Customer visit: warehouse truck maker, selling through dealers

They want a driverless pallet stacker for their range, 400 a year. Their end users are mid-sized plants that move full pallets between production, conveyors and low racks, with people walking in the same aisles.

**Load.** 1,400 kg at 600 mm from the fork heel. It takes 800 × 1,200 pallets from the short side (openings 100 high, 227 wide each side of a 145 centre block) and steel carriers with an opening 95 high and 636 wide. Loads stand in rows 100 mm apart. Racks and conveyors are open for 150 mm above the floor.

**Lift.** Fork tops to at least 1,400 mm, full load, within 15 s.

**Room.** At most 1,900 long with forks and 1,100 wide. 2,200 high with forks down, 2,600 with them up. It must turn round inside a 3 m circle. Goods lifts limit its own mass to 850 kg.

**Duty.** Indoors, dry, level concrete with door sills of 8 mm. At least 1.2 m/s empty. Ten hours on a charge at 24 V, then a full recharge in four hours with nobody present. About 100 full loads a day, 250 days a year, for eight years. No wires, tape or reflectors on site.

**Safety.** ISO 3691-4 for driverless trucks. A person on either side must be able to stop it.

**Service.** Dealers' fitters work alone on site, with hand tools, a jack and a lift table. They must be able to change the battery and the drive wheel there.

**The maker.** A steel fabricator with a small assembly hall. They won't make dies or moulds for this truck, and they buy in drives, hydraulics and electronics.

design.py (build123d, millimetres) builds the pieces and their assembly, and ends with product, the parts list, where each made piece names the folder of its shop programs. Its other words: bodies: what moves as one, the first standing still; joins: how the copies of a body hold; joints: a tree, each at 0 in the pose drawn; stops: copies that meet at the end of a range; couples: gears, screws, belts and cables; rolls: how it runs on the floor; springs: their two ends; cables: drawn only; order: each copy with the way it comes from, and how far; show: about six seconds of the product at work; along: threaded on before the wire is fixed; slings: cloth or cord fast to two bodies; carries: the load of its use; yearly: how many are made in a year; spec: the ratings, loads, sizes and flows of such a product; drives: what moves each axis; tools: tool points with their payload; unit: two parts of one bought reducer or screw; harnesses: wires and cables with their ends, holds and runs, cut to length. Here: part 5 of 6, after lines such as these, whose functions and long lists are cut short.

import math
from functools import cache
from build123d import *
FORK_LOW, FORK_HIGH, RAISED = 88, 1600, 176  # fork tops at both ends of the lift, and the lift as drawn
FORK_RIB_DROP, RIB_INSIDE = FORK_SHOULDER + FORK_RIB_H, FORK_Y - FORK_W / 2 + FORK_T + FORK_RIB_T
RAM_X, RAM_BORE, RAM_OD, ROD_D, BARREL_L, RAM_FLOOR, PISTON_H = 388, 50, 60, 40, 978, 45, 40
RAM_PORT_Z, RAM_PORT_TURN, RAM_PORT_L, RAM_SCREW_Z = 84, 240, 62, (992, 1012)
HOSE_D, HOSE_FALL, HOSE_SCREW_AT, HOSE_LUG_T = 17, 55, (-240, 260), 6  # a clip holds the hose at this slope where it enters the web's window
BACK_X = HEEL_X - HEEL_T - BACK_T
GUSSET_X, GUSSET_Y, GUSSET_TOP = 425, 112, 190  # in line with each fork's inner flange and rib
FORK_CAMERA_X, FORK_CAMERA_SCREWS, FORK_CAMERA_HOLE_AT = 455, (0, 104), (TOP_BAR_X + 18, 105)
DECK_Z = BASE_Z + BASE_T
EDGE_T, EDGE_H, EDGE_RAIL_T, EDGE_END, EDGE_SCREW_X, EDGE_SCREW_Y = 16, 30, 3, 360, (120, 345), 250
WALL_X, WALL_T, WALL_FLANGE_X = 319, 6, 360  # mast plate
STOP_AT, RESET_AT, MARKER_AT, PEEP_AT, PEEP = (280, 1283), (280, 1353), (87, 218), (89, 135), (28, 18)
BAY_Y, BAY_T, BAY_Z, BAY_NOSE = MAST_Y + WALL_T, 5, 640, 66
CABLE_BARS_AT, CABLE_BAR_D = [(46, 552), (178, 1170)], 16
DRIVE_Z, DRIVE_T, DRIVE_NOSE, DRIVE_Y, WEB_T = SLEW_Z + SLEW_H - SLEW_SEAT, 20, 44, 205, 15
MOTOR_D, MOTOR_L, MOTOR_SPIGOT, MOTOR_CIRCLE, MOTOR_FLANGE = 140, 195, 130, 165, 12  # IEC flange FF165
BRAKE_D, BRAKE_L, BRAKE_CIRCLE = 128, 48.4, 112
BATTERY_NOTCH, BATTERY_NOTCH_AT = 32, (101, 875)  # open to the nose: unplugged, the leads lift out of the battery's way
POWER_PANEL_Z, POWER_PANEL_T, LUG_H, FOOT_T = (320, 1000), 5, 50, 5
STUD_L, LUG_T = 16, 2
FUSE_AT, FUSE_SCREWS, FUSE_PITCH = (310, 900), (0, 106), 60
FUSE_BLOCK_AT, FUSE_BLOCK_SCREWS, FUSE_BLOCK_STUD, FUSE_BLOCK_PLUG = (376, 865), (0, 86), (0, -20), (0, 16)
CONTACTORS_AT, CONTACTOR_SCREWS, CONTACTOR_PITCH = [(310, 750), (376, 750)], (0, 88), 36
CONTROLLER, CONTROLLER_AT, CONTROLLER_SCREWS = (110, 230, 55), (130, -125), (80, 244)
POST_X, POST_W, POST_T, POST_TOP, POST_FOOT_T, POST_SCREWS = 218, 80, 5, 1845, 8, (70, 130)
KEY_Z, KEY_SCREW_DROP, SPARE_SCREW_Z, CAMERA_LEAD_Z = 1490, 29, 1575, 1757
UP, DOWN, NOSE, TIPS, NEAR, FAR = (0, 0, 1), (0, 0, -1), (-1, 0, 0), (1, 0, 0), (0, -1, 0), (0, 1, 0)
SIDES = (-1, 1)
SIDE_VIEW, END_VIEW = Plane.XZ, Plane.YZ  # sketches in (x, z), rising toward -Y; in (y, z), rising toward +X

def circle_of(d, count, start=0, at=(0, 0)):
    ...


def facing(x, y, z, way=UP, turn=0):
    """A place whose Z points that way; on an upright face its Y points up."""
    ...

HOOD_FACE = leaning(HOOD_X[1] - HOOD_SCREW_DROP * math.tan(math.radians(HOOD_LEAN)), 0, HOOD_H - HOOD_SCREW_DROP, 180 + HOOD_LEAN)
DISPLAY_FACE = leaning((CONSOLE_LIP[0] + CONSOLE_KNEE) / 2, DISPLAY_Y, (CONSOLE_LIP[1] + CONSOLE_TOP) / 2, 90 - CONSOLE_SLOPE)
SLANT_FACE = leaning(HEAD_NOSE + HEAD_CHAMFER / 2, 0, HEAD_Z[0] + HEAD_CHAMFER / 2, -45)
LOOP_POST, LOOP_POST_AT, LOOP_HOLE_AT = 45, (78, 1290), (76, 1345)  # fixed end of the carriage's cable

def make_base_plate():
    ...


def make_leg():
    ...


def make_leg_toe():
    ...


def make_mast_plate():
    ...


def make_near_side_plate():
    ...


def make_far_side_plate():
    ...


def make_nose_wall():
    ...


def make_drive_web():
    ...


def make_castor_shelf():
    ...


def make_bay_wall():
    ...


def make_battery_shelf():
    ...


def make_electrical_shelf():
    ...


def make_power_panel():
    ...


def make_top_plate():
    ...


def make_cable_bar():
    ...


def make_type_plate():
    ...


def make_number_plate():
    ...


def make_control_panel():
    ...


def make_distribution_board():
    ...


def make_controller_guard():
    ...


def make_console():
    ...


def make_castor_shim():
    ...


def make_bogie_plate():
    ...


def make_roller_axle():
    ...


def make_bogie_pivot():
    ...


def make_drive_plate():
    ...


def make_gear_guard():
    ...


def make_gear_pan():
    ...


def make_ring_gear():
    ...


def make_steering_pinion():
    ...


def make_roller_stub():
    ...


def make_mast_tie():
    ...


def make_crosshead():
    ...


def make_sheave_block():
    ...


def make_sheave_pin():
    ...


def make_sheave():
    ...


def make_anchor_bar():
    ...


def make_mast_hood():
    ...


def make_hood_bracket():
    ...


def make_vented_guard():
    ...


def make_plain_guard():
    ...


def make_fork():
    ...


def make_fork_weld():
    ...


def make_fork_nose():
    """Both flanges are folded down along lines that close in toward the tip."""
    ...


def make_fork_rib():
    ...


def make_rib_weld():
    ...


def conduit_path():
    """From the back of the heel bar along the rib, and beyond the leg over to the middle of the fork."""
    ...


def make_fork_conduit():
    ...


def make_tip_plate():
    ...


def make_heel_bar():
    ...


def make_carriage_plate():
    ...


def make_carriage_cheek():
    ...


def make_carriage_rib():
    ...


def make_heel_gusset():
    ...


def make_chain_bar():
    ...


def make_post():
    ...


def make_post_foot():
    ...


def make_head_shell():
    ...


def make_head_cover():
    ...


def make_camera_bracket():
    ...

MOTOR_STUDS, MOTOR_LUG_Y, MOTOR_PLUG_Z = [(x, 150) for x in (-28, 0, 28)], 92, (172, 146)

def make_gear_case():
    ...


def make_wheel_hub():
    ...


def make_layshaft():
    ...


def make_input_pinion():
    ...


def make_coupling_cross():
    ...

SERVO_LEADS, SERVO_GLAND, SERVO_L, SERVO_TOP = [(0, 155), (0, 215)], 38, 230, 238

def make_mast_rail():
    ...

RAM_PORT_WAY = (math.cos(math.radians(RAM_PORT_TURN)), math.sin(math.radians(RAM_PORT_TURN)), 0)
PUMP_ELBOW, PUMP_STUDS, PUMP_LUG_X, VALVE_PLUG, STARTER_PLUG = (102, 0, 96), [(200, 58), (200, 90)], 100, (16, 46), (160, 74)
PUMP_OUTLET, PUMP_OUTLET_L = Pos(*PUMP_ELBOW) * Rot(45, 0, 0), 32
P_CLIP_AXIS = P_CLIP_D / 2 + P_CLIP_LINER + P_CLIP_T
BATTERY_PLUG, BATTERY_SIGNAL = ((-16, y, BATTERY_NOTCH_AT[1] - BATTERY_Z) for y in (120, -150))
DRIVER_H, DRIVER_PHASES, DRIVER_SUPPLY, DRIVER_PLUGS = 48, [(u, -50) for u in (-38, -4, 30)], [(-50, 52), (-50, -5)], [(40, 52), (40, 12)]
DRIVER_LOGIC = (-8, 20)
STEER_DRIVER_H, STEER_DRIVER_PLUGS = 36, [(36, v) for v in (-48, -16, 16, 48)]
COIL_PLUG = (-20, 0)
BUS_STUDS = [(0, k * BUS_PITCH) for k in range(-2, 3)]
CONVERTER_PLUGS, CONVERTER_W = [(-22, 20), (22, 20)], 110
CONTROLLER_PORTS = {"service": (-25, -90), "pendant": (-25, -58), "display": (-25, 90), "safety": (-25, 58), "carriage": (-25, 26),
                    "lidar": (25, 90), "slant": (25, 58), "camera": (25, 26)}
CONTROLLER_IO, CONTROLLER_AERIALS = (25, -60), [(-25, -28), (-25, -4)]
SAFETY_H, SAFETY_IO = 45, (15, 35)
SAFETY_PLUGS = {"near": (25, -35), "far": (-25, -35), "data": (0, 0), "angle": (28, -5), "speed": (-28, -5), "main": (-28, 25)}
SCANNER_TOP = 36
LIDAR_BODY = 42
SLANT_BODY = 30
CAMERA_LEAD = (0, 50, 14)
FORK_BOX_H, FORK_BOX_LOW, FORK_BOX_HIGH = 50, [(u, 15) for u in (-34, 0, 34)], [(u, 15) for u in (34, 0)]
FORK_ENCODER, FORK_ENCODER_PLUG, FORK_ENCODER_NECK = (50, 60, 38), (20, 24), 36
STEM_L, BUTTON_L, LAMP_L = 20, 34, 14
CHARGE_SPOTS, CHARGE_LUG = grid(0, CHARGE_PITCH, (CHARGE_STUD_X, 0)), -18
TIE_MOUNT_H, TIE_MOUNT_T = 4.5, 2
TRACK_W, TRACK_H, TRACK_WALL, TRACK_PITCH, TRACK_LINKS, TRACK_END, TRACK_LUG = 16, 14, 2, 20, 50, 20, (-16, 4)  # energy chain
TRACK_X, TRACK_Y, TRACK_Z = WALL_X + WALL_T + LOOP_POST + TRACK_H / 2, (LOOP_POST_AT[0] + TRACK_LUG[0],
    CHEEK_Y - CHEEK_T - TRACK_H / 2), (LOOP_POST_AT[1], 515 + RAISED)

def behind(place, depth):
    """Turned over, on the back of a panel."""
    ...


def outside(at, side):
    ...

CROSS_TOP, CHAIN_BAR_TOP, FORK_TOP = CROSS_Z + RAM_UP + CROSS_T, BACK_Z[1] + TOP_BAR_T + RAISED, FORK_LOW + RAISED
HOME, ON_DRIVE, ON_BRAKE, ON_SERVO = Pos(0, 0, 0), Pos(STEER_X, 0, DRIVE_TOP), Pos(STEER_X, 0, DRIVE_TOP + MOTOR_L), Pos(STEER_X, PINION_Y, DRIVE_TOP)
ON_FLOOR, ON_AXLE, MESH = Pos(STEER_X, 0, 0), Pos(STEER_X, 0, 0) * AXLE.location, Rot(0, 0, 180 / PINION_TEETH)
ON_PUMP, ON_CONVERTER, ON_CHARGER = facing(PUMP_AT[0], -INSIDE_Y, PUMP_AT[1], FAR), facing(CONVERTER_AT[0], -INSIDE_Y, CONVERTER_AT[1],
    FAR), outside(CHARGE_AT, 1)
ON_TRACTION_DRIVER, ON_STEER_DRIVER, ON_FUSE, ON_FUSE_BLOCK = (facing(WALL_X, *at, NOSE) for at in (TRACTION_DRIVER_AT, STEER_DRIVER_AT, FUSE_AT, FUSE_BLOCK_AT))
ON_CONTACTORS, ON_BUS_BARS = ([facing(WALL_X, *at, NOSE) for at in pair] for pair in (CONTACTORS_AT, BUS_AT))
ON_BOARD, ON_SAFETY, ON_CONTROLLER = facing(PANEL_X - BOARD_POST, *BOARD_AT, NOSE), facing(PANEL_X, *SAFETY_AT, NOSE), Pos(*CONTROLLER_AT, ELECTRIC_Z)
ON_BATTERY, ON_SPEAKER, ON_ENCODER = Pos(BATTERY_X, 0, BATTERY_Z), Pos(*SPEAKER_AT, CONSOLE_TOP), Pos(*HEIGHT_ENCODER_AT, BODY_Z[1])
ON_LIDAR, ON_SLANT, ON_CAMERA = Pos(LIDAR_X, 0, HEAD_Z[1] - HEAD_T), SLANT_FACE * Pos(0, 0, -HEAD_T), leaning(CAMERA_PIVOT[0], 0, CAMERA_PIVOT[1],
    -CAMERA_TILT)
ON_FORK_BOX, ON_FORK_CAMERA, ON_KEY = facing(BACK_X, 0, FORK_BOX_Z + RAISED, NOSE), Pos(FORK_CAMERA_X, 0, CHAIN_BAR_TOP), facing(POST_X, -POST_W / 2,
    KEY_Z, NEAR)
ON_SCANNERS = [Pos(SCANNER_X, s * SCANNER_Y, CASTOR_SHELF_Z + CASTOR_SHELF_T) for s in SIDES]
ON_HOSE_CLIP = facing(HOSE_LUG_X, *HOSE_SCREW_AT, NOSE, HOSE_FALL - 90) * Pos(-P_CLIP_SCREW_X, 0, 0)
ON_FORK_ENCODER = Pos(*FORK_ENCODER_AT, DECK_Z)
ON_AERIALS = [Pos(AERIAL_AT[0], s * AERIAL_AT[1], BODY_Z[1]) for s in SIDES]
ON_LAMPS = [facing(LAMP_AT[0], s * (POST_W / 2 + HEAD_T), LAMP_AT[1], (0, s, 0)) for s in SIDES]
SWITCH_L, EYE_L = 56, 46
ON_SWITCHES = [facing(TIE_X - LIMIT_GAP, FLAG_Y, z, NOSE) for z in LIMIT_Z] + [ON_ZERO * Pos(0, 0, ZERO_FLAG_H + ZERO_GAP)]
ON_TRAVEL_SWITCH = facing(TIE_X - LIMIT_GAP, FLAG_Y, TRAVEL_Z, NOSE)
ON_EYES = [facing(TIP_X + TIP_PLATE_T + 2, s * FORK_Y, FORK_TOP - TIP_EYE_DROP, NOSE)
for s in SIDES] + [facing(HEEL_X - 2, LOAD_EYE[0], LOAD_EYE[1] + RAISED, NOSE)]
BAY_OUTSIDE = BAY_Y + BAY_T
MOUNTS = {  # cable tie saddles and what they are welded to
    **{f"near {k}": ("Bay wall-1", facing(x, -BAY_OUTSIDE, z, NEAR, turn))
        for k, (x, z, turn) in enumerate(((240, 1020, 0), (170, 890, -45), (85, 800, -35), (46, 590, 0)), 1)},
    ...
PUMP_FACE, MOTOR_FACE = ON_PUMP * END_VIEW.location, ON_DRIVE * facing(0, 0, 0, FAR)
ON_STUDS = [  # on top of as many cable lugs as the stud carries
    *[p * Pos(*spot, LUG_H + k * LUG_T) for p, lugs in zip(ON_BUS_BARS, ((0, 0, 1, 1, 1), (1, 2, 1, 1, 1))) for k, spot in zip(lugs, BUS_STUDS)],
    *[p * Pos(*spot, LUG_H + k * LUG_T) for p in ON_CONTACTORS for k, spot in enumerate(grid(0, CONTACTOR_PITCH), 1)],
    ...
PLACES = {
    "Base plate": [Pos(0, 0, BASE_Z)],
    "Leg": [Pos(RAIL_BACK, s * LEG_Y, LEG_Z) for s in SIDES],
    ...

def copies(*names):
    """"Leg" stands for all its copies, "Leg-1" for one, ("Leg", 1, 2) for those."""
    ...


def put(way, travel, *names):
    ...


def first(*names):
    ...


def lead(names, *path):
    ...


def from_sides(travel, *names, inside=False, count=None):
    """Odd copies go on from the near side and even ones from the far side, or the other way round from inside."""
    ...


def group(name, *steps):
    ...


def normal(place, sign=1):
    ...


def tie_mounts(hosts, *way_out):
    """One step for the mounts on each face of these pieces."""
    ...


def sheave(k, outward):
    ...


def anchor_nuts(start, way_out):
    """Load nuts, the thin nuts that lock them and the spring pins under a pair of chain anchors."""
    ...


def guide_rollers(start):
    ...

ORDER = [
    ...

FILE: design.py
    group("servo", first("Steering motor", "Steering shaft"), put(Plane(MESH).x_dir, 20, "Pinion key"), put(DOWN, 50, "Steering pinion"),
        put(-Plane(MESH).y_dir, 20, "Pinion set screw")),
    lead("@servo", (0, 0, 80), (-300, 0, 0)), lead("Servo screw", (0, 0, 270), (-250, 0, 0)),
    # inner mast and carriage
    sheave(1, NEAR), sheave(2, FAR),
    *[group(f"anchor {k}", first(anchor), put(DOWN, 140, f"Anchor lock nut-{k}"), put(UP, 20, f"Leaf chain end-{k}"),
            put(NEAR if k % 2 else FAR, 35, f"Chain pin-{k}"), put(TIPS, 20, f"Chain spring pin-{k}"))
        for k, anchor in enumerate(copies("Mast chain anchor", "Carriage chain anchor"), 1)],
    group("carriage", first("Carriage plate"), put(TIPS, 30, "Heel bar"), put(NOSE, 30, "Carriage cheek"),
        put(NOSE, 30, "Carriage rib", "Heel gusset"), put(TIPS, 70, "Chain bar"),
          put(TIPS, 30, "Fork rib"), put(DOWN, 60, "Rib weld"), put(UP, 220, "Fork"), put(UP, 220, "Fork weld"),
          put(TIPS, 30, "Fork nose"), put(DOWN, 80, "Tip plate"),
          *[lead(f"Fork conduit-{k}", (0, s * 20, 0), (0, 0, -80)) for k, s in enumerate(SIDES, 1)],
          *tie_mounts(["Carriage cheek-2"], (0, -20, 0), (-140, 0, 0)), *tie_mounts(["Carriage plate"], (-140, 0, 0)),
          *guide_rollers(5), put(TIPS, 60, "Photo sensor"), put(NOSE, 45, ("Sensor nut", 4, 5, 6)),
          put(NOSE, 130, "Fork box"), put(NOSE, 40, "Fork box screw"), put(UP, 30, "Fork camera"), put(UP, 30, "Fork camera screw", "Camera grommet"),
          put(UP, 80, "@anchor 3"), put(UP, 80, "@anchor 4"),
          *anchor_nuts(3, (-130, 0, 0)), put(NEAR, 20, "Wire eye-2")),
    group("mast", first("Crosshead"), put(DOWN, 30, ("Mast rail", 3, 4)), put(NOSE, 30, "Mast tie"), put(UP, 30, "Sheave block"), *guide_rollers(1),
          put(FAR, 100, "Sheave pin"), *[put(NEAR if k < 3 else FAR, 50, f"Sheave shim-{k}") for k in range(1, 5)], put(NEAR, 50, "@sheave 1"),
          put(FAR, 50, "@sheave 2"), *from_sides(15, "Circlip"),
          lead(["Ram barrel", "Ram rod"], (0, 0, -25), (150, 0, 0)), put(TIPS, 30, "Rod set screw"), put(DOWN, 800, "@carriage")),
    put(UP, 1500, "@mast"), put(NOSE, 40, "Ram screw"), lead("Anchor bar", (0, 0, 300), (-220, 0, 0)), put(NOSE, 40, "Anchor bar screw"),
    *[lead(f"@anchor {k}", (0, 0, 130), (150, 0, 0)) for k in (1, 2)], *anchor_nuts(1, (150, 0, 0)),
    # the chains come over the sheaves with these two anchors, and are evened out at the nuts before those are locked
    put(TIPS, 20, "Guard post", "Loop post"), lead(["Fixed cable clamp", "Moving cable clamp"], (3, -3, 0), (0, 0, 250), (200, 0, 0)),
    put(TIPS, 20, "Cable clamp screw-1"), lead("Cable clamp screw-2", (0, -40, 0), (0, 0, 150), (200, 0, 0)),
    {"put": copies("Energy chain"), "in_place": "threaded"},  # link by link down behind the carriage
    put(NOSE, 20, "Loop grommet"), put(UP, 1600, "Vented guard", "Plain guard"), put(TIPS, 20, "Guard screw"),
    *[group(f"hood bracket {k}", first(f"Hood bracket-{k}"), put(normal(HOOD_FACE, -1), 10, f"Hood nut-{k}")) for k in (1, 2)],
    *[put(UP, 30, f"@hood bracket {k}") for k in (1, 2)], put(UP, 30, "Hood bracket screw"), lead("Mast hood", (8, 0, 0), (0, 0, 110)),
    put(normal(HOOD_FACE), 20, "Hood screw"), put(DOWN, 20, "Wire eye-1"),
    # power unit, sensors and fittings of the body
    group("power unit", first("Pump manifold"), put(UP, 30, "Pump motor"), put(UP, 240, "Pump motor screw"), put(DOWN, 180, "Oil tank"),
        put(TIPS, 40, "Tank screw-1"), put(NOSE, 80, "Tank screw-2")),
    lead("@power unit", (0, 0, 115), (-400, 0, 0)), put(NEAR, 30, "Pump screw"),
    *[lead(clip, (-30, 0, 0), (0, 0, 80), (-250, 0, 0)) for clip in (["Hose clip", "Hose clip liner"], "Hose clip screw")],
    lead("Safety scanner", (0, 0, 220), (-200, 0, 0)), put(UP, 50, "Scanner screw"), put(NOSE, 400, "Edge rail"),
    *from_sides(30, "Edge screw", count=4), put(NOSE, 30, ("Edge screw", 5, 6)), put(NOSE, 400, "Contact edge"),
    *from_sides(30, "Marker lamp", "Peep frame", "Battery grommet"),
    *[lead(f"Window trim-{k}", (0, s * 20, 0), (-300, 0, 0)) for k, s in enumerate(SIDES, 1)],
    put(FAR, 16, "Stem nut-3"), put(NEAR, 16, "Stem nut-4"), put(UP, 30, "Aerial"), put(DOWN, 20, ("Stem nut", 1, 2)),
    *from_sides(50, "Stop button body", "Stop button head"), *from_sides(50, "Reset button body", "Reset button cap"),
    *from_sides(35, "Panel nut", inside=True, count=4),
    put(NEAR, 30, "Service socket", "Type plate", "Number plate"), put(FAR, 25, "Socket nut"), put(NOSE, 300, "Converter"), put(NEAR, 30, "Converter screw"),
    put(FAR, 50, "Charging plate", "Charging contact"), put(FAR, 30, "Charging plate screw"), put(UP, 30, "Height encoder"),
    put(UP, 30, "Encoder screw"),
    # controls
    group("control panel", first("Control panel"), put(NOSE, 20, "Board post"), put(NOSE, 20, "Distribution board"), put(NOSE, 20, "Board screw"),
          put(NOSE, 20, "Safety controller"), put(NOSE, 60, "Safety controller screw")),
    put(NOSE, 330, "@control panel"), put(NOSE, 30, "Control panel screw"), put(NOSE, 200, "Controller"), put(UP, 60, "Controller screw"),
    put(NOSE, 330, "Battery"), put(UP, 30, "Battery screw"), put(NOSE, 200, "Cable bar"), *from_sides(30, "Cable bar screw"),
    # the leads' lugs go on first; they are no pieces, so each nut stands a lug's thickness off its seat
    put(NOSE, 40, "Terminal nut"), lead("Charging nut", (0, -20, 0), (-250, 0, 0)), lead("Phase nut", (0, 20, 0), (-250, 0, 0)),
    put(NOSE, 40, *copies("Terminal cap")[:len(ON_STUDS)]), lead(copies("Terminal cap")[len(ON_STUDS):], (0, -20, 0), (-250, 0, 0)),
    lead("Phase cap", (0, 20, 0), (-250, 0, 0)),
    # post and head
    group("head", first("Head shell"), *[lead(f"Head nut-{k}", (0, -s * 10, 0), (0, 0, -40), (0, s * 60, 0)) for k, s in enumerate(SIDES, 1)],
          lead("Obstacle lidar", normal(SLANT_FACE, -16), (0, 90, 0)), put(normal(SLANT_FACE), 20, ("Lidar screw", 5, 6)),
          lead("Navigation lidar", (0, 0, -57), (24, 0, 0), (0, 0, -90)), put(UP, 20, ("Lidar screw", 1, 2, 3, 4))),
    group("post", first("Post foot"), put(UP, 30, "Post"), *tie_mounts(["Post"], (0, 0, 100)), put(NOSE, 20, "Post grommet")), put(UP, 30, "@post"),
    put(UP, 30, "Post screw"),
    put(NEAR, 40, "Key bezel", "Key barrel"), put(NEAR, 20, "Key switch screw", "Spare screw"), put(NOSE, 30, "Camera bracket"),
    put(NOSE, 60, "Camera bracket screw"),
    put(NOSE, 80, "Depth camera"), *from_sides(20, "Camera pivot screw"), put(UP, 60, "@head"), put(TIPS, 20, "Head tab screw-3"),
    group("near cover", first("Head cover-1"), put(NEAR, 30, "Status lamp-1"), put(FAR, 20, "Panel nut-5")), put(NEAR, 40, "@near cover"),
    group("far cover", first("Head cover-2"), put(FAR, 30, "Status lamp-2"), put(NEAR, 20, "Panel nut-6")), put(FAR, 40, "@far cover"),
    *from_sides(20, "Head screw"), *from_sides(20, "Head tab screw", count=2),
    # console, guard and load
    group("console", first("Console"), *from_sides(20, "Console nut", inside=True), put(normal(DISPLAY_FACE, -1), 20, "Display nut"),
        put(DOWN, 20, "Speaker nut"),
          put(normal(DISPLAY_FACE), 40, "Display"), put(normal(DISPLAY_FACE), 20, "Display screw"), put(UP, 30, "Speaker"),
          put(UP, 20, "Speaker screw")),
    put(NOSE, 220, "@console"), *from_sides(20, "Console screw"), put(NOSE, 160, "Controller guard"), *from_sides(20, "Controller guard screw"),
    *from_sides(20, "Nose hood screw"),
    put(NOSE, 150, "Gear guard"), put(NOSE, 60, "Gear guard screw", "Grease nipple"), put(UP, 600, "Load box"), put(UP, 300, "Load stand"),
]

# ---------------------------------------------------------------- wiring

CAN = ["CAN_H", "CAN_L"]
OUTPUTS = {"BRAKE": "SAFE_A", "PUMP": "SAFE_A", "LOWER": "SAFE_A", "CHARGE": "+24K", "NEAR_MARKER": "+24S", "FAR_MARKER": "+24S", "STATUS_LAMP": "+24S",
    "RESET_LAMP": "+24S", "HORN": "+24S"}  # switched to 0 V: its rail
SAFE, STO, TRAVEL = (["SAFE_A", "SAFE_B"], ["STO_A", "STO_B"], ["TRAVEL_A", "TRAVEL_B"])
KEY_LOOP, CAN_NETS, RESET_NETS = ["KEY_1", "KEY_2"], ["+24S", "GND", *CAN], ["+24S", "RESET", "+24S", "RESET_LAMP"]
# What hangs on each header of the distribution board, in the order of its pins
HEADERS = {
    "J1": {"converter": ["+24V", "GND"]},
    "J2": {"controller": ["+24C", "GND", *CAN, "GND", *STO, "LOW", "HIGH", "ZERO", *[f"DO_{net}" for net in OUTPUTS]]},
    "J3": {"safety": ["+24K", "GND", *SAFE, "RESET", "EDGE_1", "EDGE_2", "STOP_A0", "STOP_A2", "STOP_B0", "STOP_B2", "ZERO", *TRAVEL, "+24F"]},
    "J4": {"starter": ["SAFE_A", "PUMP"], "valve": ["SAFE_A", "LOWER"], "brake": ["SAFE_A", "BRAKE"], "driver": CAN_NETS + STO,
        "marker": ["+24S", "NEAR_MARKER"], "edge": ["EDGE_1", "EDGE_2"], "battery": [*KEY_LOOP, "GND", *CAN]},
    "J5": {"charge": ["+24K", "CHARGE"], "driver": CAN_NETS + STO, "marker": ["+24S", "FAR_MARKER"],
        "low": ["+24S", "GND", "LOW"], "zero": ["+24S", "GND", "ZERO"], "forks": CAN_NETS, "travel": ["+24F", "GND", *TRAVEL]},
    "J6": {"stop": ["STOP_A0", "STOP_A1", "STOP_B0", "STOP_B1"], "reset": RESET_NETS},
    "J7": {"stop": ["STOP_A1", "STOP_A2", "STOP_B1", "STOP_B2"], "reset": RESET_NETS, "high": ["+24S", "GND", "HIGH"]},
    "J8": {"near lamp": ["+24S", "STATUS_LAMP"], "far lamp": ["+24S", "STATUS_LAMP"], "key": KEY_LOOP},
    "J9": {"encoder": CAN_NETS},
    "J10": {"speaker": ["+24S", "HORN"]},
}
COLOURS = ["brown", "blue", "black", "white", "grey", "pink", "green", "yellow"]
CORE_AMPS = {"+24V": 8, "+24C": 3, "+24K": 3.8, "+24F": 0.6, "SAFE_A": 3}
SCANNER_NETS = ["+24F", "GND", "OSSD_A", "OSSD_B", "FIELD_1", "FIELD_2", "FIELD_3", "WARN"]
ENCODER_NETS, ABSOLUTE_NETS = ["+5V", "GND", "A", "B"], ["+5V", "GND", "DATA+", "DATA-"]
SPEED_NETS, ANGLE_NETS = ["+24F", "GND", "SIN+", "SIN-", "COS+", "COS-"], ["+24F", "GND", "CLOCK+", "CLOCK-", "ANGLE+", "ANGLE-"]
MAIN_NETS = ["MAIN_A", "MAIN_B", "MIRROR_1", "MIRROR_2"]
TWO, THREE, FOUR = "2x0.5 cable", "3x0.25 cable", "4x0.25 cable"
BUS, FIVE, SIX, EIGHT = (f"{cores} screened cable" for cores in ("4x0.34", "5x0.25", "6x0.14", "8x0.14"))


def socket(copy, place, by, spot=(0, 0), face=0, **more):
    """A plug in a socket whose mouth stands 10 above a face."""
    mouth = place * Pos(*spot, face + 10)
    return {"on": copy, "by": by, "at": mouth.position, "out": normal(mouth), **more}


def lug(copy, place, spot, face, out, stud=8):
    return {"on": copy, "by": f"ring M{stud}", "at": (place * Pos(*spot, face)).position, "out": out, "row": normal(place)}


def tail(copy, place, at, out=None, by="lead"):
    """A unit's own lead, which leaves along its Z, away from its origin."""
    return {"on": copy, "by": by, "at": (place * Pos(*at)).position, "out": out or normal(place, math.copysign(1, at[2]))}


def board_plug(ref):
    return {"board": "Distribution board-1", "ref": ref}


def port(name):
    return socket("Controller-1", ON_CONTROLLER, "M12 8", CONTROLLER_PORTS[name], CONTROLLER[2], keyed="labelled sleeves")


def safety_port(name, **more):
    return socket("Safety controller-1", ON_SAFETY, "M12 8", SAFETY_PLUGS[name], SAFETY_H, keyed="codings, and the way the plug is angled", **more)


def motor_plug(k):
    return socket("Traction stator-1", ON_DRIVE * facing(0, 0, MOTOR_PLUG_Z[k], NOSE), ("M12 4", "M12 8")[k], face=MOTOR_D / 2 - 1, exit=FAR)


def bus_lug(bar, stud, out, stacked=0):
    return lug(f"Bus bar-{bar}", ON_BUS_BARS[bar - 1], BUS_STUDS[stud], LUG_H + stacked, out)


def contactor_lug(k, side, out, stacked=0):
    return lug(f"Contactor-{k}", ON_CONTACTORS[k - 1], (0, side * CONTACTOR_PITCH / 2), LUG_H + stacked, out)


def driver_lug(spot, out):
    return lug("Traction driver-1", ON_TRACTION_DRIVER, spot, DRIVER_H + 8, out)


def steering_plug(k, by):
    return socket("Steering driver-1", ON_STEER_DRIVER, by, STEER_DRIVER_PLUGS[k], STEER_DRIVER_H, row=UP)


def hub_plug(spot, way, by="M12 4"):
    return socket("Fork box-1", ON_FORK_BOX * facing(0, 0, 0, way), by, spot, FORK_BOX_H / 2, keyed="labelled sleeves")


def tie(name, bundle):
    place = MOUNTS[name][1] * Pos(0, 0, TIE_MOUNT_H + bundle / 2)
    return {name: {"tie": f"Tie mount-{list(MOUNTS).index(name) + 1}", "at": place.position, "along": Plane(place).y_dir}}


def bar_ties(k, bundle, turn, *ys):
    """Ties along a cable bar; the bundle lies beside it, turned from +X upward."""
    x, z = circle_of(CABLE_BAR_D + bundle, 1, turn, CABLE_BARS_AT[k - 1])[0]
    return {f"bar {n}": {"tie": f"Cable bar-{k}", "at": [x, y, z], "along": FAR} for n, y in enumerate(ys, 1)}


def breakout(name, at, along):
    return {name: {"at": at, "along": Vector(along).normalized()}}


def cable(kind, start, end, nets, amps=0.1, first_pin=1, pins=range(1, 9)):
    return {"kind": kind, "from": start, "to": end,
        "cores": [[net, str(first_pin + k), str(pins[k]), COLOURS[k], amps] for k, net in enumerate(nets)]}


def branch(ref, end, kind, amps=0.1):
    """The cable from a header of the board to one unit; CAN has the pins of CiA 303-1."""
    before = list(HEADERS[ref].values())[:list(HEADERS[ref]).index(end)]
    return cable(kind, ref, end, HEADERS[ref][end], amps, 1 + sum(map(len, before)), range(1 + (kind == BUS), 9))


def ethernet(start="a", end="b"):
    return {"kind": "Cat6 black", "d": 5.5, "from": start, "to": end, "amps": 0.3}


def harness(name, ends, holds, runs, after="Cable bar screw-4", **content):
    return {"name": name, "after": after, "ends": ends, "holds": holds, "runs": runs, **content}


def patch(name, a, b, way, line, holds=None, **more):
    return harness(name, {line["from"]: a, line["to"]: b}, holds or {}, [[line["from"], *way, line["to"]]], cables=[line], **more)


def strap(name, net, size, amps, a, b, way):
    return harness(name, {"a": a, "b": b}, {}, [["a", *way, "b"]], wires=[[net, "a.1", "b.1", size, amps]])


def loom(name, ref, b, way):
    nets = next(iter(HEADERS[ref].values()))
    amps = [CORE_AMPS[nets[0]]] * 2 + [CORE_AMPS.get(net, 0.02) if ref == "J3" else 0.02 for net in nets[2:]]
    wires = [[net, f"a.{k}", f"b.{k}", f"AWG{18 if a > 1 or net in SAFE else 22} {COLOURS[(k - 1) % 8]}", a] for k, (net, a) in enumerate(zip(nets, amps), 1)]
    return harness(name, {"a": board_plug(ref), "b": b}, {}, [{"via": ["a", *way, "b"], "cover": "braid"}], wires=wires)


def low_corner(k, side):
    """Scanner, its plug on the safety controller, and marker lamp of one side."""
    return {"safety": safety_port(("near", "far")[k - 1], exit=(0, side, 0)), "scanner": socket(f"Safety scanner-{k}", ON_SCANNERS[k - 1], "M12 8", face=SCANNER_TOP),
            "marker": tail(f"Marker lamp-{k}", outside(MARKER_AT, side), (0, 0, -STEM_L))}


def buttons(k, side):
    return {name.lower(): socket(f"{name} button body-{k}", behind(outside(at, side), 0), "M12 4", face=BUTTON_L - 10, keyed="A and B coding")
            for name, at in (("Stop", STOP_AT), ("Reset", RESET_AT))}


def switch(k):
    return tail(f"Proximity switch-{k}", ON_SWITCHES[k - 1], (0, 0, SWITCH_L))


def eye(name, k, plug, runs, holds=None):
    """The plug goes on once the sensor's lead is threaded."""
    ends = {"a": tail(f"Photo sensor-{k}", ON_EYES[k - 1], (0, 0, EYE_L)), "b": {**hub_plug(FORK_BOX_LOW[plug], NEAR), "fitted_in_place": True}}
    return harness(name, ends, holds or {}, runs, "Anchor nut-4", cables=[cable(THREE, "a", "b", ["+24C", "GND", f"EYE_{k}"], pins=(1, 3, 4))])


def tip_eye(side, s, k):
    place, hold = PLACES["Fork conduit"][k - 1], f"{side} fork lead"
    inside = [(place * Pos(corner)).position for corner in conduit_path().vertices().sort_by(Axis.X, reverse=True)]
    runs = [{"via": ["a", 1310, *inside, [BACK_X - 9, s * (RIB_INSIDE + 3), FORK_TOP], hold], "in": f"Fork conduit-{k}"},
            [hold, 155, [BACK_X - 8, s * 92, GUSSET_TOP + RAISED + 22], "b"]]
    return eye(f"{side.title()} tip sensor", k, 1 - s, runs, tie(hold, 4.3))


RED_50, BLACK_50, RED_35, RED_25, BLACK_25 = "50 mm2 flex red", "50 mm2 flex black", "35 mm2 flex red", "25 mm2 flex red", "25 mm2 flex black"
DRIVE_AMPS, CREEP_AMPS, PUMP_AMPS, STEER_AMPS, CONVERTER_AMPS, LOGIC_AMPS, CHARGE_AMPS, LIFT_SHARE = 72, 10, 130, 17, 9.5, 0.5, 70, 0.15
FUSED_AMPS = STEER_AMPS + CONVERTER_AMPS + LOGIC_AMPS


def heating(lifting, driving):
    """The steady current that heats a lead as the work cycle does; the pump runs only at creep speed."""
    return round(math.sqrt(LIFT_SHARE * lifting ** 2 + (1 - LIFT_SHARE) * driving ** 2))


BUS_AMPS, BATTERY_AMPS = (heating(PUMP_AMPS + CREEP_AMPS + more, DRIVE_AMPS + more) for more in (0, FUSED_AMPS))

# Rails
#   B+, B-   battery 24 V 210 Ah, switched on in its BMS by the key's loop -> SB175, which isolates the whole truck -> slow fuse 160 A
#            (99 A driving, 167 A for the 13 s of a lift) -> main contactor -> bus bars; charged at 70 A through the second contactor
#            fuse block, ahead of the main contactor: steering 20 A, converter 15 A, logic and pre-charge of the traction driver 5 A
#   +24V     converter, 10 A -> board, there fused into
#   +24C     5 A: controller, which feeds lidars, cameras, display and fork hub over their data cables, each port limited to 1 A
#   +24K     5 A: safety controller with its outputs, and charging contactor; no core under 0.5 mm2
#   +24F     1.25 A: scanners, safe encoders and travel height switch, on cores of at least 0.14 mm2 that bear 2 A in a trunk
#   +24S     1.6 A: switches, height encoders, CAN ports, lamps, horn
# Stop circuit: a stop button, the contact edge, a scanner or overspeed opens both channels, and either alone stops the truck
#   SAFE_A   feeds the coils of brake, pump solenoid and lowering valve
#   SAFE_B   switches those coils' common return
#   STO_A/B  each channel through its own fuse of 0.5 A to a stop input of both drivers; the steering holds its angle until the truck stands,
#            and the traction motor, braking only, helps the brake to 2.5 m/s2; its torque goes off at standstill, after 0.6 s at the latest
#   MAIN     both ends of the main contactor's coil, straight from the safety controller, which opens it 0.6 s after a stop
#            and reads the mirror contact before each start
# Consumers
#   traction motor: traction driver, Phase U, V, W; its encoders: Traction encoder, and to the safety controller in Far trunk; its brake: output BRAKE
#   steering motor: Cross feed, steering driver, Steering phases; its absolute encoder: Steering encoder, and to the safety controller in Near trunk;
#            the zero switch checks it at each pass
#   pump motor: its starting solenoid, Cross feed; solenoid and lowering valve: outputs PUMP and LOWER, Near trunk
#   charging contactor: output CHARGE, by the charge and temperature that the BMS reports on CAN; limit switches: inputs LOW and HIGH
#   fork and ram encoders: CAN; forks that lag behind twice the ram's travel mean slack chains, and lowering and driving stop
#   scanners, contact edge, stop and reset buttons: safety controller, which allows only 0.3 m/s forks first
#   travel height switch: TRAVEL_A and TRAVEL_B to the safety controller, which allows only 0.3 m/s unless both are on
#   each marker lamp, the status lamps and the reset buttons' lamps: an output of their own
#   lidars, depth camera, status lamps, key switch: Head; fork sensors and pallet camera: fork hub, Carriage cable
HARNESSES = [
    harness("Battery leads",
            {"battery": {**tail("Battery-1", ON_BATTERY, BATTERY_PLUG, FAR, "SB175"), "row": UP},
                "fuse": lug("Main fuse-1", ON_FUSE, (0, FUSE_PITCH / 2), LUG_H, FAR), "bus": bus_lug(2, 0, FAR)},
            breakout("split", [BATTERY_NOTCH_AT[0], 285, BATTERY_NOTCH_AT[1]], FAR) | tie("return 1", 11.6) | tie("return 2", 11.6),
            [["battery", 110.3, "split"], ["split", 275, [150, 370, 897], [235, 378, 926], "fuse"],
                ["split", 217, [140, 375, 845], "return 1", 280.5, "return 2", 205, [205, 395, 375], "bus"]],
            wires=[["B+", "battery.2", "fuse.1", RED_50, BATTERY_AMPS], ["B-", "battery.1", "bus.1", BLACK_50, BATTERY_AMPS]]),
    strap("Fuse strap", "B+", RED_50, BATTERY_AMPS, lug("Main fuse-1", ON_FUSE, (0, -FUSE_PITCH / 2), LUG_H, DOWN), contactor_lug(1, 1, UP), [80.2]),
    strap("Bus strap", "B+", RED_35, BUS_AMPS, contactor_lug(1, -1, (0, 0.26, -0.97)), bus_lug(1, 4, (0, -0.26, 0.97)), [72.6]),
    strap("Contactor strap", "B+", RED_25, CHARGE_AMPS, contactor_lug(1, 1, FAR, LUG_T), contactor_lug(2, 1, NEAR), [44.3]),
    strap("Block strap", "B+", RED_25, FUSED_AMPS, contactor_lug(2, 1, UP, LUG_T), lug("Fuse block-1", ON_FUSE_BLOCK, FUSE_BLOCK_STUD, LUG_H, DOWN), [55.3]),
    strap("Charge plus", "B+", RED_25, CHARGE_AMPS, contactor_lug(2, -1, DOWN),
        lug("Charging contact-2", behind(PLACES["Charging contact"][1], 0), (0, 0), -CHARGE_LUG, UP), [205]),
    strap("Charge minus", "B-", BLACK_25, CHARGE_AMPS, lug("Charging contact-1", behind(PLACES["Charging contact"][0], 0), (0, 0), -CHARGE_LUG, DOWN),
        bus_lug(2, 1, FAR), [125]),
    strap("Traction plus", "B+", RED_25, DRIVE_AMPS, bus_lug(1, 2, NEAR), driver_lug(DRIVER_SUPPLY[0], FAR), [91.6]),
    strap("Traction minus", "B-", BLACK_25, DRIVE_AMPS, bus_lug(2, 4, (0, -0.87, 0.49)), driver_lug(DRIVER_SUPPLY[1], (0, 0.87, -0.49)), [108.3]),
    *[strap(f"Phase {phase}", phase, BLACK_25, 70, driver_lug(DRIVER_PHASES[k], DOWN),
        lug("Traction stator-1", MOTOR_FACE, MOTOR_STUDS[2 - k], MOTOR_LUG_Y, DOWN, 6), way)
      for k, (phase, way) in enumerate((("U", [255, [205, 155, 405]]), ("V", [190, [218, 137, 422]]), ("W", [130, [232, 120, 438]])))],
    harness("Cross feed",
            {"p+": bus_lug(1, 3, NEAR), "p-": bus_lug(2, 3, NEAR), "s-": bus_lug(2, 2, NEAR), "c-": bus_lug(2, 1, NEAR, LUG_T),
             "fuses": socket("Fuse block-1", ON_FUSE_BLOCK, "Mega-Fit 2x2", FUSE_BLOCK_PLUG, LUG_H - 8, row=UP), "driver": steering_plug(1, "Mega-Fit 2x1"),
             "logic": socket("Traction driver-1", ON_TRACTION_DRIVER, "Mega-Fit 2x1", DRIVER_LOGIC, DRIVER_H, row=UP),
             "converter": socket("Converter-1", ON_CONVERTER * END_VIEW.location, "M12 power 4", CONVERTER_PLUGS[0], CONVERTER_W / 2, exit=DOWN,
                 keyed="pins in, sockets out"),
             **{name: lug("Pump motor-1", PUMP_FACE, spot, PUMP_LUG_X, UP) for name, spot in zip(("pump+", "pump-"), PUMP_STUDS)}},
            breakout("far", [150, 245, 545], (-1, -0.3, 0)) | breakout("near", [92, -230, 552], (0.7, -0.7, 0)) | bar_ties(1, 18.2, 0, 140, 0, -140)
            | tie("fused leads", 8) | tie("converter 1", 7.5) | tie("converter 2", 7.5),
            [["p+", 175, [240, 285, 605], "far"], ["p-", 190, [235, 285, 460], "far"], ["s-", 225, [225, 285, 420], "far"],
             ["c-", 245, [230, 290, 388], [200, 268, 470], "far"],
             {"via": ["fuses", 270, [205, 362, 868], [150, 305, 790], "fused leads"], "cover": "sleeve"},
             ["fused leads", 190, [175, 285, 595], "far"], ["fused leads", 260, [150, 250, 605], [195, 195, 565], "logic"],
             {"via": ["far", 155, "bar 1", 140.5, "bar 2", 140.5, "bar 3", 99, "near"], "cover": "braid"},
             ["near", 230, [135, -310, 600], [175, -350, 625], "pump+"], ["near", 200, [135, -285, 600], [175, -318, 622], "pump-"],
             ["near", 190, [170, -260, 535], "driver"],
             {"via": ["near", 365, [125, -310, 565], [160, -390, 660], "converter 1", 240.5, "converter 2", 93, "converter"], "cover": "sleeve"}],
            # red sleeves mark the ends of the plus leads
            wires=[["B+", "p+.1", "pump+.1", BLACK_25, heating(PUMP_AMPS, 0)], ["B-", "p-.1", "pump-.1", BLACK_25, heating(PUMP_AMPS, 0)],
                   ["STEER", "fuses.1", "driver.1", "AWG12 flex black", STEER_AMPS], ["B-", "s-.1", "driver.2", "AWG12 flex black", STEER_AMPS],
                   ["AUX", "fuses.2", "converter.1", "AWG14 flex black", CONVERTER_AMPS], ["B-", "c-.1", "converter.3", "AWG14 flex black", CONVERTER_AMPS],
                   ["LOGIC", "fuses.3", "logic.1", "AWG16 flex black", LOGIC_AMPS]]),
    harness("Steering phases", {"a": tail("Steering motor-1", ON_SERVO * SIDE_VIEW.location, (*SERVO_LEADS[0], SERVO_GLAND)),
        "b": steering_plug(0, "Mega-Fit 2x2")}, {},
            [{"via": ["a", 110, "b"], "cover": "sleeve"}],
            wires=[[f"S{phase}", f"a.{k}", f"b.{k}", f"AWG12 flex {COLOURS[k - 1]}", 20] for k, phase in enumerate("UVW", 1)]),
    patch("Steering encoder", tail("Steering motor-1", ON_SERVO * SIDE_VIEW.location, (*SERVO_LEADS[1], SERVO_GLAND)), steering_plug(2, "M12 4"),
        [85], cable(BUS, "a", "b", ABSOLUTE_NETS)),
    patch("Traction encoder", motor_plug(0), socket("Traction driver-1", ON_TRACTION_DRIVER, "M12 4", DRIVER_PLUGS[1], DRIVER_H), [240, [115, 110, 535]],
          cable(BUS, "a", "b", ENCODER_NETS)),
    patch("Board feed", board_plug("J1"),
        socket("Converter-1", ON_CONVERTER * END_VIEW.location, "M12 power 4", CONVERTER_PLUGS[1], CONVERTER_W / 2, exit=FAR,
            keyed="pins in, sockets out"),
          [160, [225, 15, 1185], "bar 1", 150.5, "bar 2", 185, [202, -BAY_Y, 1166]], branch("J1", "converter", "2x1 cable", CORE_AMPS["+24V"]),
          bar_ties(2, 6.2, 0, -60, -210)),
    loom("Controller loom", "J2", socket("Controller-1", ON_CONTROLLER, "Micro-Fit 2x10", CONTROLLER_IO, CONTROLLER[2], row=FAR),
        [275, [215, -115, 1215], [157, -178, 1185]]),
    loom("Safety loom", "J3", socket("Safety controller-1", ON_SAFETY, "Micro-Fit 2x8", SAFETY_IO, SAFETY_H, row=FAR),
        [255, [235, 0, 1220], [210, 115, 1225]]),
    harness("Near trunk",
            {"J4": board_plug("J4"), **low_corner(1, -1), "driver": steering_plug(3, "M12 8"),
             "angle port": safety_port("angle", exit=NEAR), "angle": tail("Steering motor-1", ON_SERVO, (0, 0, SERVO_TOP)),
             "battery": tail("Battery-1", ON_BATTERY, BATTERY_SIGNAL, NEAR, "M12 5"),
                "brake": tail("Brake body-1", ON_BRAKE, (0, -BRAKE_D / 2, BRAKE_L - 8), NEAR),
             "starter": socket("Pump motor-1", PUMP_FACE, "M12 4", STARTER_PLUG, PUMP_LUG_X - 6),
             "valve": socket("Pump manifold-1", PUMP_FACE, "M12 5", VALVE_PLUG, 100),
             "edge": tail("Edge rail-1", HOME, (EDGE_T, -DRIVE_Y - 9, DECK_Z + 3), TIPS)},
            breakout("top", [250, -215, 1175], NEAR) | tie("near 1", 19.5) | tie("near 2", 18) | tie("near 3", 18) | tie("near 4", 11)
            | tie("edge lead", 5)
            | breakout("under", [135, -250, 620], (0.3, 1, 0)) | breakout("low", [95, -312, 370], DOWN) | bar_ties(2, 10.5, -75, 10, -100),
            [{"via": ["J4", 122, "top"], "cover": "braid"}, ["safety", 145, "bar 1", 110.5, "bar 2", 145, "top"],
                {"via": ["top", 205, [245, -285, 1120], "near 1", 160, "near 2", 130, "near 3"], "cover": "braid"},
             ["near 3", 362, [45, -298, 710], [48, -310, 615], [80, -335, 540], "starter"],
             ["near 3", 488, [32, -296, 720], [26, -305, 590], [75, -345, 450], "valve"],
             ["near 3", 235, [78, -292, 720], [112, -296, 648], "under"], ["under", 130, [158, -208, 616], [190, -204, 606], "driver"],
             ["under", 200, [150, -140, 605], "brake"], ["under", 140, [170, -163, 628], "angle"], ["angle port", 150, [225, 65, 1165], "bar 1"],
             ["near 1", 360, [215, -320, 945], [135, -330, 885], [BATTERY_NOTCH_AT[0], -BAY_OUTSIDE, BATTERY_NOTCH_AT[1]], "battery"],
             ["near 3", 221, "near 4", 235, "low"], ["low", 150, "scanner"], ["low", 215, [88, -345, 235], "marker"],
             ["low", 200, [72, -240, 290], "edge lead", 185, [58, -213, 100], "edge"]],
            cables=[cable(EIGHT, "safety", "scanner", SCANNER_NETS, 0.2), branch("J4", "starter", TWO, 0.9), branch("J4", "valve", TWO, 0.8),
                branch("J4", "brake", TWO, 1.3),
                    branch("J4", "driver", SIX), branch("J4", "marker", TWO), branch("J4", "edge", TWO), branch("J4", "battery", FIVE),
                    cable(SIX, "angle port", "angle", ANGLE_NETS)]),
    harness("Far trunk",
            {"J5": board_plug("J5"), **low_corner(2, 1),
                "driver": socket("Traction driver-1", ON_TRACTION_DRIVER, "M12 8", DRIVER_PLUGS[0], DRIVER_H), "low": switch(1), "zero": switch(3),
             "travel": tail("Travel height switch-1", ON_TRAVEL_SWITCH, (0, 0, SWITCH_L)),
             "speed port": safety_port("speed", exit=FAR), "speed": motor_plug(1), "main port": safety_port("main", exit=FAR),
             "forks": socket("Fork encoder-1", ON_FORK_ENCODER * facing(0, *FORK_ENCODER_PLUG, NOSE), "M12 5", face=FORK_ENCODER_NECK, exit=FAR),
             **{name: socket(f"Contactor-{k}", ON_CONTACTORS[k - 1], "Micro-Fit 2x2", COIL_PLUG, LUG_H - 8, row=UP, keyed="lengths of the leads")
                 for k, name in ((1, "main"), (2, "charge"))}},
            breakout("top", [235, 250, 1165], FAR) | tie("far 1", 20) | tie("far 2", 20) | tie("far 3", 17.5) | tie("limit lead", 11)
            | tie("low leads", 9.5) | breakout("foot", [160, 320, 450], DOWN),
            [{"via": ["J5", 335, [225, 50, 1275], [195, 150, 1245], [215, 215, 1185], "top"], "cover": "braid"}, ["safety", 54, "top"],
             {"via": ["top", 170, [238, 292, 1110], "far 1", 198, "far 2", 160.5, "far 3", 235, "foot"], "cover": "braid"},
             ["speed port", 245, [262, 285, 1150], "far 1"], ["main port", 285, [258, 298, 1175], "far 1"],
             ["foot", 445, [135, 285, 405], [88, 200, 455], "speed"], ["limit lead", 170, [195, 197, 220], "low leads"],
             ["limit lead", 160, [200, 198, 248], [230, 165, 240], "travel"], ["low leads", 172, [215, 174, 98], [258, 166, 88], "forks"],
             ["low leads", 125, [208, 172, 105], [240, 158, 118], "low"],
             ["far 2", 140, [215, 320, 760], "main"], ["far 2", 195, [205, 370, 760], "charge"],
             ["far 3", 235, [185, 255, 615], [170, 170, 598], "driver"],
             ["foot", 220, "scanner"], ["foot", 300, [95, 345, 240], "marker"], ["foot", 262, [150, 250, 388], [165, 140, 403], "zero"],
             ["foot", 200, [190, 235, 365], "limit lead"]],
            cables=[cable(EIGHT, "safety", "scanner", SCANNER_NETS, 0.2), cable("4x0.5 cable", "main port", "main", MAIN_NETS, 0.5), branch("J5", "charge", TWO, 0.5),
                branch("J5", "driver", SIX), cable(SIX, "speed port", "speed", SPEED_NETS), branch("J5", "forks", BUS),
                    branch("J5", "marker", TWO), branch("J5", "low", THREE), branch("J5", "zero", THREE), branch("J5", "travel", FOUR)]),
    harness("Near buttons", {"J6": board_plug("J6"), **buttons(1, -1)}, breakout("window", [255, -BAY_Y, 1245], NEAR),
            [["J6", 175, [250, -160, 1275], "window"], ["window", 100, "stop"], ["window", 170, [255, -305, 1285], [272, -305, 1340], "reset"]],
            cables=[branch("J6", "stop", FOUR), branch("J6", "reset", FOUR)]),
    harness("Far buttons", {"J7": board_plug("J7"), **buttons(2, 1), "high": switch(2)}, breakout("window", [255, BAY_Y, 1245], FAR),
            [["J7", 325, [250, 15, 1265], [250, 160, 1265], "window"], ["window", 100, "stop"],
                ["window", 170, [255, 305, 1285], [272, 305, 1340], "reset"],
             ["J7", 395, [245, 0, 1255], [225, 95, 1130], [232, 150, 1035], "high"]],
            cables=[branch("J7", "stop", FOUR), branch("J7", "reset", FOUR), branch("J7", "high", THREE)]),
    patch("Height encoder", board_plug("J9"), socket("Height encoder-1", behind(ON_ENCODER, 0), "M12 5", (-14, 0), exit=NEAR),
        [245, [235, -10, 1305], [262, 60, 1335]], branch("J9", "encoder", BUS)),
    patch("Horn", board_plug("J10"), socket("Speaker-1", behind(ON_SPEAKER, 0), "M12 4"), [215, [225, -110, 1255], [165, -138, 1215]],
        branch("J10", "speaker", TWO, 0.4), after="Console screw-4"),
    patch("Display", port("display"), socket("Display-1", behind(DISPLAY_FACE, 18), "M12 8", exit=NEAR), [210, [105, 0, 1225]], ethernet(),
        after="Console screw-4"),
    patch("Safety data", port("safety"), safety_port("data"), [205, [125, -45, 1195], "bar 1", 130, [178, 140, 1187]], ethernet(),
        bar_ties(2, 5.6, 90, 70)),
    *[patch(name.title(), port(name), socket(f"Service socket-{k}", behind(PLACES["Service socket"][k - 1], STEM_L - 10), "M12 8", keyed="A and X coding"), way, ethernet())
      for k, name, way in ((1, "service", [310, [145, -228, 1180], [215, -255, 1110], [240, -300, 1072]]),
          (2, "pendant", [370, [155, -205, 1192], [250, -245, 1110], [285, -300, 1072]]))],
    *[patch(f"Aerial {k}", socket("Controller-1", ON_CONTROLLER, "SMA", CONTROLLER_AERIALS[k - 1], CONTROLLER[2], keyed="either way round"),
        tail(f"Aerial-{k}", ON_AERIALS[k - 1], (0, 0, -STEM_L)),
            [*way, [225, s * BAY_Y, 1225], [305, s * 325, 1255]], {"kind": "coax", "d": 2.8, "from": "a", "to": "b"}, bar_ties(2, 2.9, 150, *ys))
      for k, s, ys, way in ((1, -1, [-195], [130, [125, -150, 1165], "bar 1", 340]),
          (2, 1, [30, 180], [225, [128, -105, 1165], [135, -20, 1170], "bar 1", 150.5, "bar 2", 350]))],

    harness("Head",
            {"J8": board_plug("J8"), **{f"{name} port": port(name) for name in ("lidar", "slant", "camera")},
                "key": tail("Key bezel-1", ON_KEY, (0, 0, -STEM_L)),
             "near lamp": tail("Status lamp-1", ON_LAMPS[0], (0, 0, -LAMP_L), by="JST XH 2"),
             "far lamp": tail("Status lamp-2", ON_LAMPS[1], (0, 0, -LAMP_L), by="JST XH 2"),
             "lidar": tail("Navigation lidar-1", ON_LIDAR, (28, 0, 8 - LIDAR_BODY), (0.8, 0, -0.6)),
             "slant": tail("Obstacle lidar-1", ON_SLANT, (0, 0, -SLANT_BODY)),
             "camera": tail("Depth camera-1", ON_CAMERA, CAMERA_LEAD, (0.6, 0, 0.8), "M8 4")},
            breakout("ports", [190, -50, 1235], (0.5, 0.3, 0.8)) | breakout("foot", [226, -5, 1355], UP) | breakout("low", [222, 10, 1440], UP)
            | breakout("high", [232, 0, 1680], UP) | tie("post", 13),
            [["lidar port", 110, "ports"], ["slant port", 110, "ports"], ["camera port", 120, "ports"], ["J8", 125, "foot"],
             {"via": ["ports", 145, "foot", 90, "low", 243, "high", 105, "post"], "cover": "braid"}, ["low", 67, "key"],
             ["high", 170, [215, 0, 1745], [POST_X - POST_W / 2, 0, CAMERA_LEAD_Z], "camera"],
             ["post", 145, [243, 0, 1870], "lidar"], ["post", 190, [228, 0, 1860], [190, 0, 1884], "slant"],
             ["post", 115, [225, -2, 1850], "near lamp"], ["post", 115, [225, 2, 1850], "far lamp"]],
            after="@head",
            cables=[ethernet(f"{name} port", name) for name in ("lidar", "slant", "camera")]
            + [branch("J8", name, "2x0.25 cable") for name in HEADERS["J8"]]),
    harness("Carriage cable", {"a": {**port("carriage"), "after": "Cable bar screw-4"}, "b": hub_plug(FORK_BOX_HIGH[0], FAR, "M12 8")},
            {name: {"by": f"{name.title()} cable clamp-1", "at": [TRACK_X, y, z], "along": DOWN}
            for name, y, z in zip(("fixed", "moving"), TRACK_Y, TRACK_Z)} | tie("cheek", 5.6),
            [["a", 492, [140, -85, 1225], [235, 52, 1320], [WALL_X, *LOOP_HOLE_AT], [362, 70, 1338], "fixed"],
                {"via": ["fixed", TRACK_LINKS * TRACK_PITCH + TRACK_END, *[[TRACK_X, y, 600] for y in TRACK_Y], "moving"], "chain": True},
             ["moving", 128, *[[x, TRACK_Y[1], z] for x, z in ((384, 722), (409, 735), (435, 722))], "cheek", 183, "b"]],
            after="Anchor nut-4", cables=[{"kind": "8x0.14 screened chain cable", "d": 5.6, "from": "a", "to": "b", "amps": 0.3}]),
    patch("Pallet camera", tail("Fork camera-1", ON_FORK_CAMERA, (-4, 45, 14), FAR), hub_plug(FORK_BOX_HIGH[1], FAR, "M12 8"),
          [295, [*FORK_CAMERA_HOLE_AT, CHAIN_BAR_TOP - 10], [440, 60, 670]], {**ethernet(), "d": 4.5}, after="Anchor nut-4"),
    tip_eye("near", -1, 1), tip_eye("far", 1, 2), eye("Load sensor", 3, 1, [["a", 155, [427, -50, 325], [437, -10, 390], "b"]]),
    harness("Lift hose",
            {"pump": tail("Pump manifold-1", ON_PUMP * PUMP_OUTLET, (0, 0, PUMP_OUTLET_L), by="fitting"),
             "ram": tail("Ram barrel-1", facing(RAM_X, 0, RAM_PORT_Z, RAM_PORT_WAY), (0, 0, RAM_PORT_L), by="fitting")},
            {"clip": {"by": "Hose clip liner-1", "at": (ON_HOSE_CLIP * Pos(0, 0, P_CLIP_AXIS)).position, "along": Plane(ON_HOSE_CLIP).y_dir}},
            [{"via": ["pump", 106, "clip", 322, [210, -186, 212], [240, -164, 155], [280, -145, 114], [WALL_X, -111, 89], "ram"], "cover": "sleeve"}],
            after="Hose clip screw-1",
            cables=[{"kind": "black hydraulic hose DN10, EN 857 2SC, 330 bar, least bend radius 90", "d": HOSE_D, "from": "pump", "to": "ram"}]),
]

if __name__ == "__main__":
    assembly = Compound(children=[
        *[place * make_base_plate() for place in PLACES["Base plate"]],  # Base plate
        *[place * make_leg() for place in PLACES["Leg"]],  # Leg
        *[place * make_leg_toe() for place in PLACES["Leg toe"]],  # Leg toe
        *[place * make_mast_rail() for place in PLACES["Mast rail"]],  # Mast rail
        *[place * make_mast_plate() for place in PLACES["Mast plate"]],  # Mast plate
        *[place * make_near_side_plate() for place in PLACES["Near side plate"]],  # Near side plate
        *[place * make_far_side_plate() for place in PLACES["Far side plate"]],  # Far side plate
        *[place * make_nose_wall() for place in PLACES["Nose wall"]],  # Nose wall
        *[place * make_drive_web() for place in PLACES["Drive web"]],  # Drive web
        *[place * make_castor_shelf() for place in PLACES["Castor shelf"]],  # Castor shelf
        *[place * make_bay_wall() for place in PLACES["Bay wall"]],  # Bay wall
        *[place * make_battery_shelf() for place in PLACES["Battery shelf"]],  # Battery shelf
        *[place * make_electrical_shelf() for place in PLACES["Electrical shelf"]],  # Electrical shelf
        *[place * make_power_panel() for place in PLACES["Power panel"]],  # Power panel
        *[place * make_top_plate() for place in PLACES["Top plate"]],  # Top plate
        *[place * make_cable_bar() for place in PLACES["Cable bar"]],  # Cable bar
        *[place * make_type_plate() for place in PLACES["Type plate"]],  # Type plate
        *[place * make_number_plate() for place in PLACES["Number plate"]],  # Number plate
        *[place * make_control_panel() for place in PLACES["Control panel"]],  # Control panel
        *[place * make_distribution_board() for place in PLACES["Distribution board"]],  # Distribution board
        *[place * make_controller_guard() for place in PLACES["Controller guard"]],  # Controller guard
        *[place * make_console() for place in PLACES["Console"]],  # Console
        *[place * make_castor_shim() for place in PLACES["Castor shim"]],  # Castor shim
        *[place * make_bogie_plate() for place in PLACES["Bogie plate"]],  # Bogie plate
        *[place * make_roller_axle() for place in PLACES["Roller axle"]],  # Roller axle
        *[place * make_bogie_pivot() for place in PLACES["Bogie pivot"]],  # Bogie pivot
        *[place * make_drive_plate() for place in PLACES["Drive plate"]],  # Drive plate
        *[place * make_gear_guard() for place in PLACES["Gear guard"]],  # Gear guard
        *[place * make_gear_pan() for place in PLACES["Gear pan"]],  # Gear pan
        *[place * make_ring_gear() for place in PLACES["Ring gear"]],  # Ring gear
        *[place * make_steering_pinion() for place in PLACES["Steering pinion"]],  # Steering pinion
        *[place * make_roller_stub() for place in PLACES["Roller stub"]],  # Roller stub
        *[place * make_mast_tie() for place in PLACES["Mast tie"]],  # Mast tie
        *[place * make_crosshead() for place in PLACES["Crosshead"]],  # Crosshead
        *[place * make_sheave_block() for place in PLACES["Sheave block"]],  # Sheave block
        *[place * make_sheave_pin() for place in PLACES["Sheave pin"]],  # Sheave pin
        *[place * make_sheave() for place in PLACES["Sheave"]],  # Sheave
        *[place * make_anchor_bar() for place in PLACES["Anchor bar"]],  # Anchor bar
        *[place * make_mast_hood() for place in PLACES["Mast hood"]],  # Mast hood
        *[place * make_hood_bracket() for place in PLACES["Hood bracket"]],  # Hood bracket
        *[place * make_vented_guard() for place in PLACES["Vented guard"]],  # Vented guard
        *[place * make_plain_guard() for place in PLACES["Plain guard"]],  # Plain guard
        *[place * make_fork() for place in PLACES["Fork"]],  # Fork
        *[place * make_fork_nose() for place in PLACES["Fork nose"]],  # Fork nose
        *[place * make_fork_rib() for place in PLACES["Fork rib"]],  # Fork rib
        *[place * make_fork_weld() for place in PLACES["Fork weld"]],  # Fork weld
        *[place * make_rib_weld() for place in PLACES["Rib weld"]],  # Rib weld
        *[place * make_fork_conduit() for place in PLACES["Fork conduit"]],  # Fork conduit
        *[place * make_tip_plate() for place in PLACES["Tip plate"]],  # Tip plate
        *[place * make_heel_bar() for place in PLACES["Heel bar"]],  # Heel bar
        *[place * make_carriage_plate() for place in PLACES["Carriage plate"]],  # Carriage plate
        *[place * make_carriage_cheek() for place in PLACES["Carriage cheek"]],  # Carriage cheek
        *[place * make_carriage_rib() for place in PLACES["Carriage rib"]],  # Carriage rib
        *[place * make_heel_gusset() for place in PLACES["Heel gusset"]],  # Heel gusset
        *[place * make_chain_bar() for place in PLACES["Chain bar"]],  # Chain bar
        *[place * make_post() for place in PLACES["Post"]],  # Post
        *[place * make_post_foot() for place in PLACES["Post foot"]],  # Post foot
        *[place * make_head_shell() for place in PLACES["Head shell"]],  # Head shell
        *[place * make_head_cover() for place in PLACES["Head cover"]],  # Head cover
        *[place * make_camera_bracket() for place in PLACES["Camera bracket"]],  # Camera bracket
        *[place * make_gear_case() for place in PLACES["Gear case"]],  # Gear case
        *[place * make_wheel_hub() for place in PLACES["Wheel hub"]],  # Wheel hub
        *[place * make_layshaft() for place in PLACES["Layshaft"]],  # Layshaft
        *[place * make_input_pinion() for place in PLACES["Input pinion"]],  # Input pinion
        *[place * make_coupling_cross() for place in PLACES["Coupling cross"]],  # Coupling cross
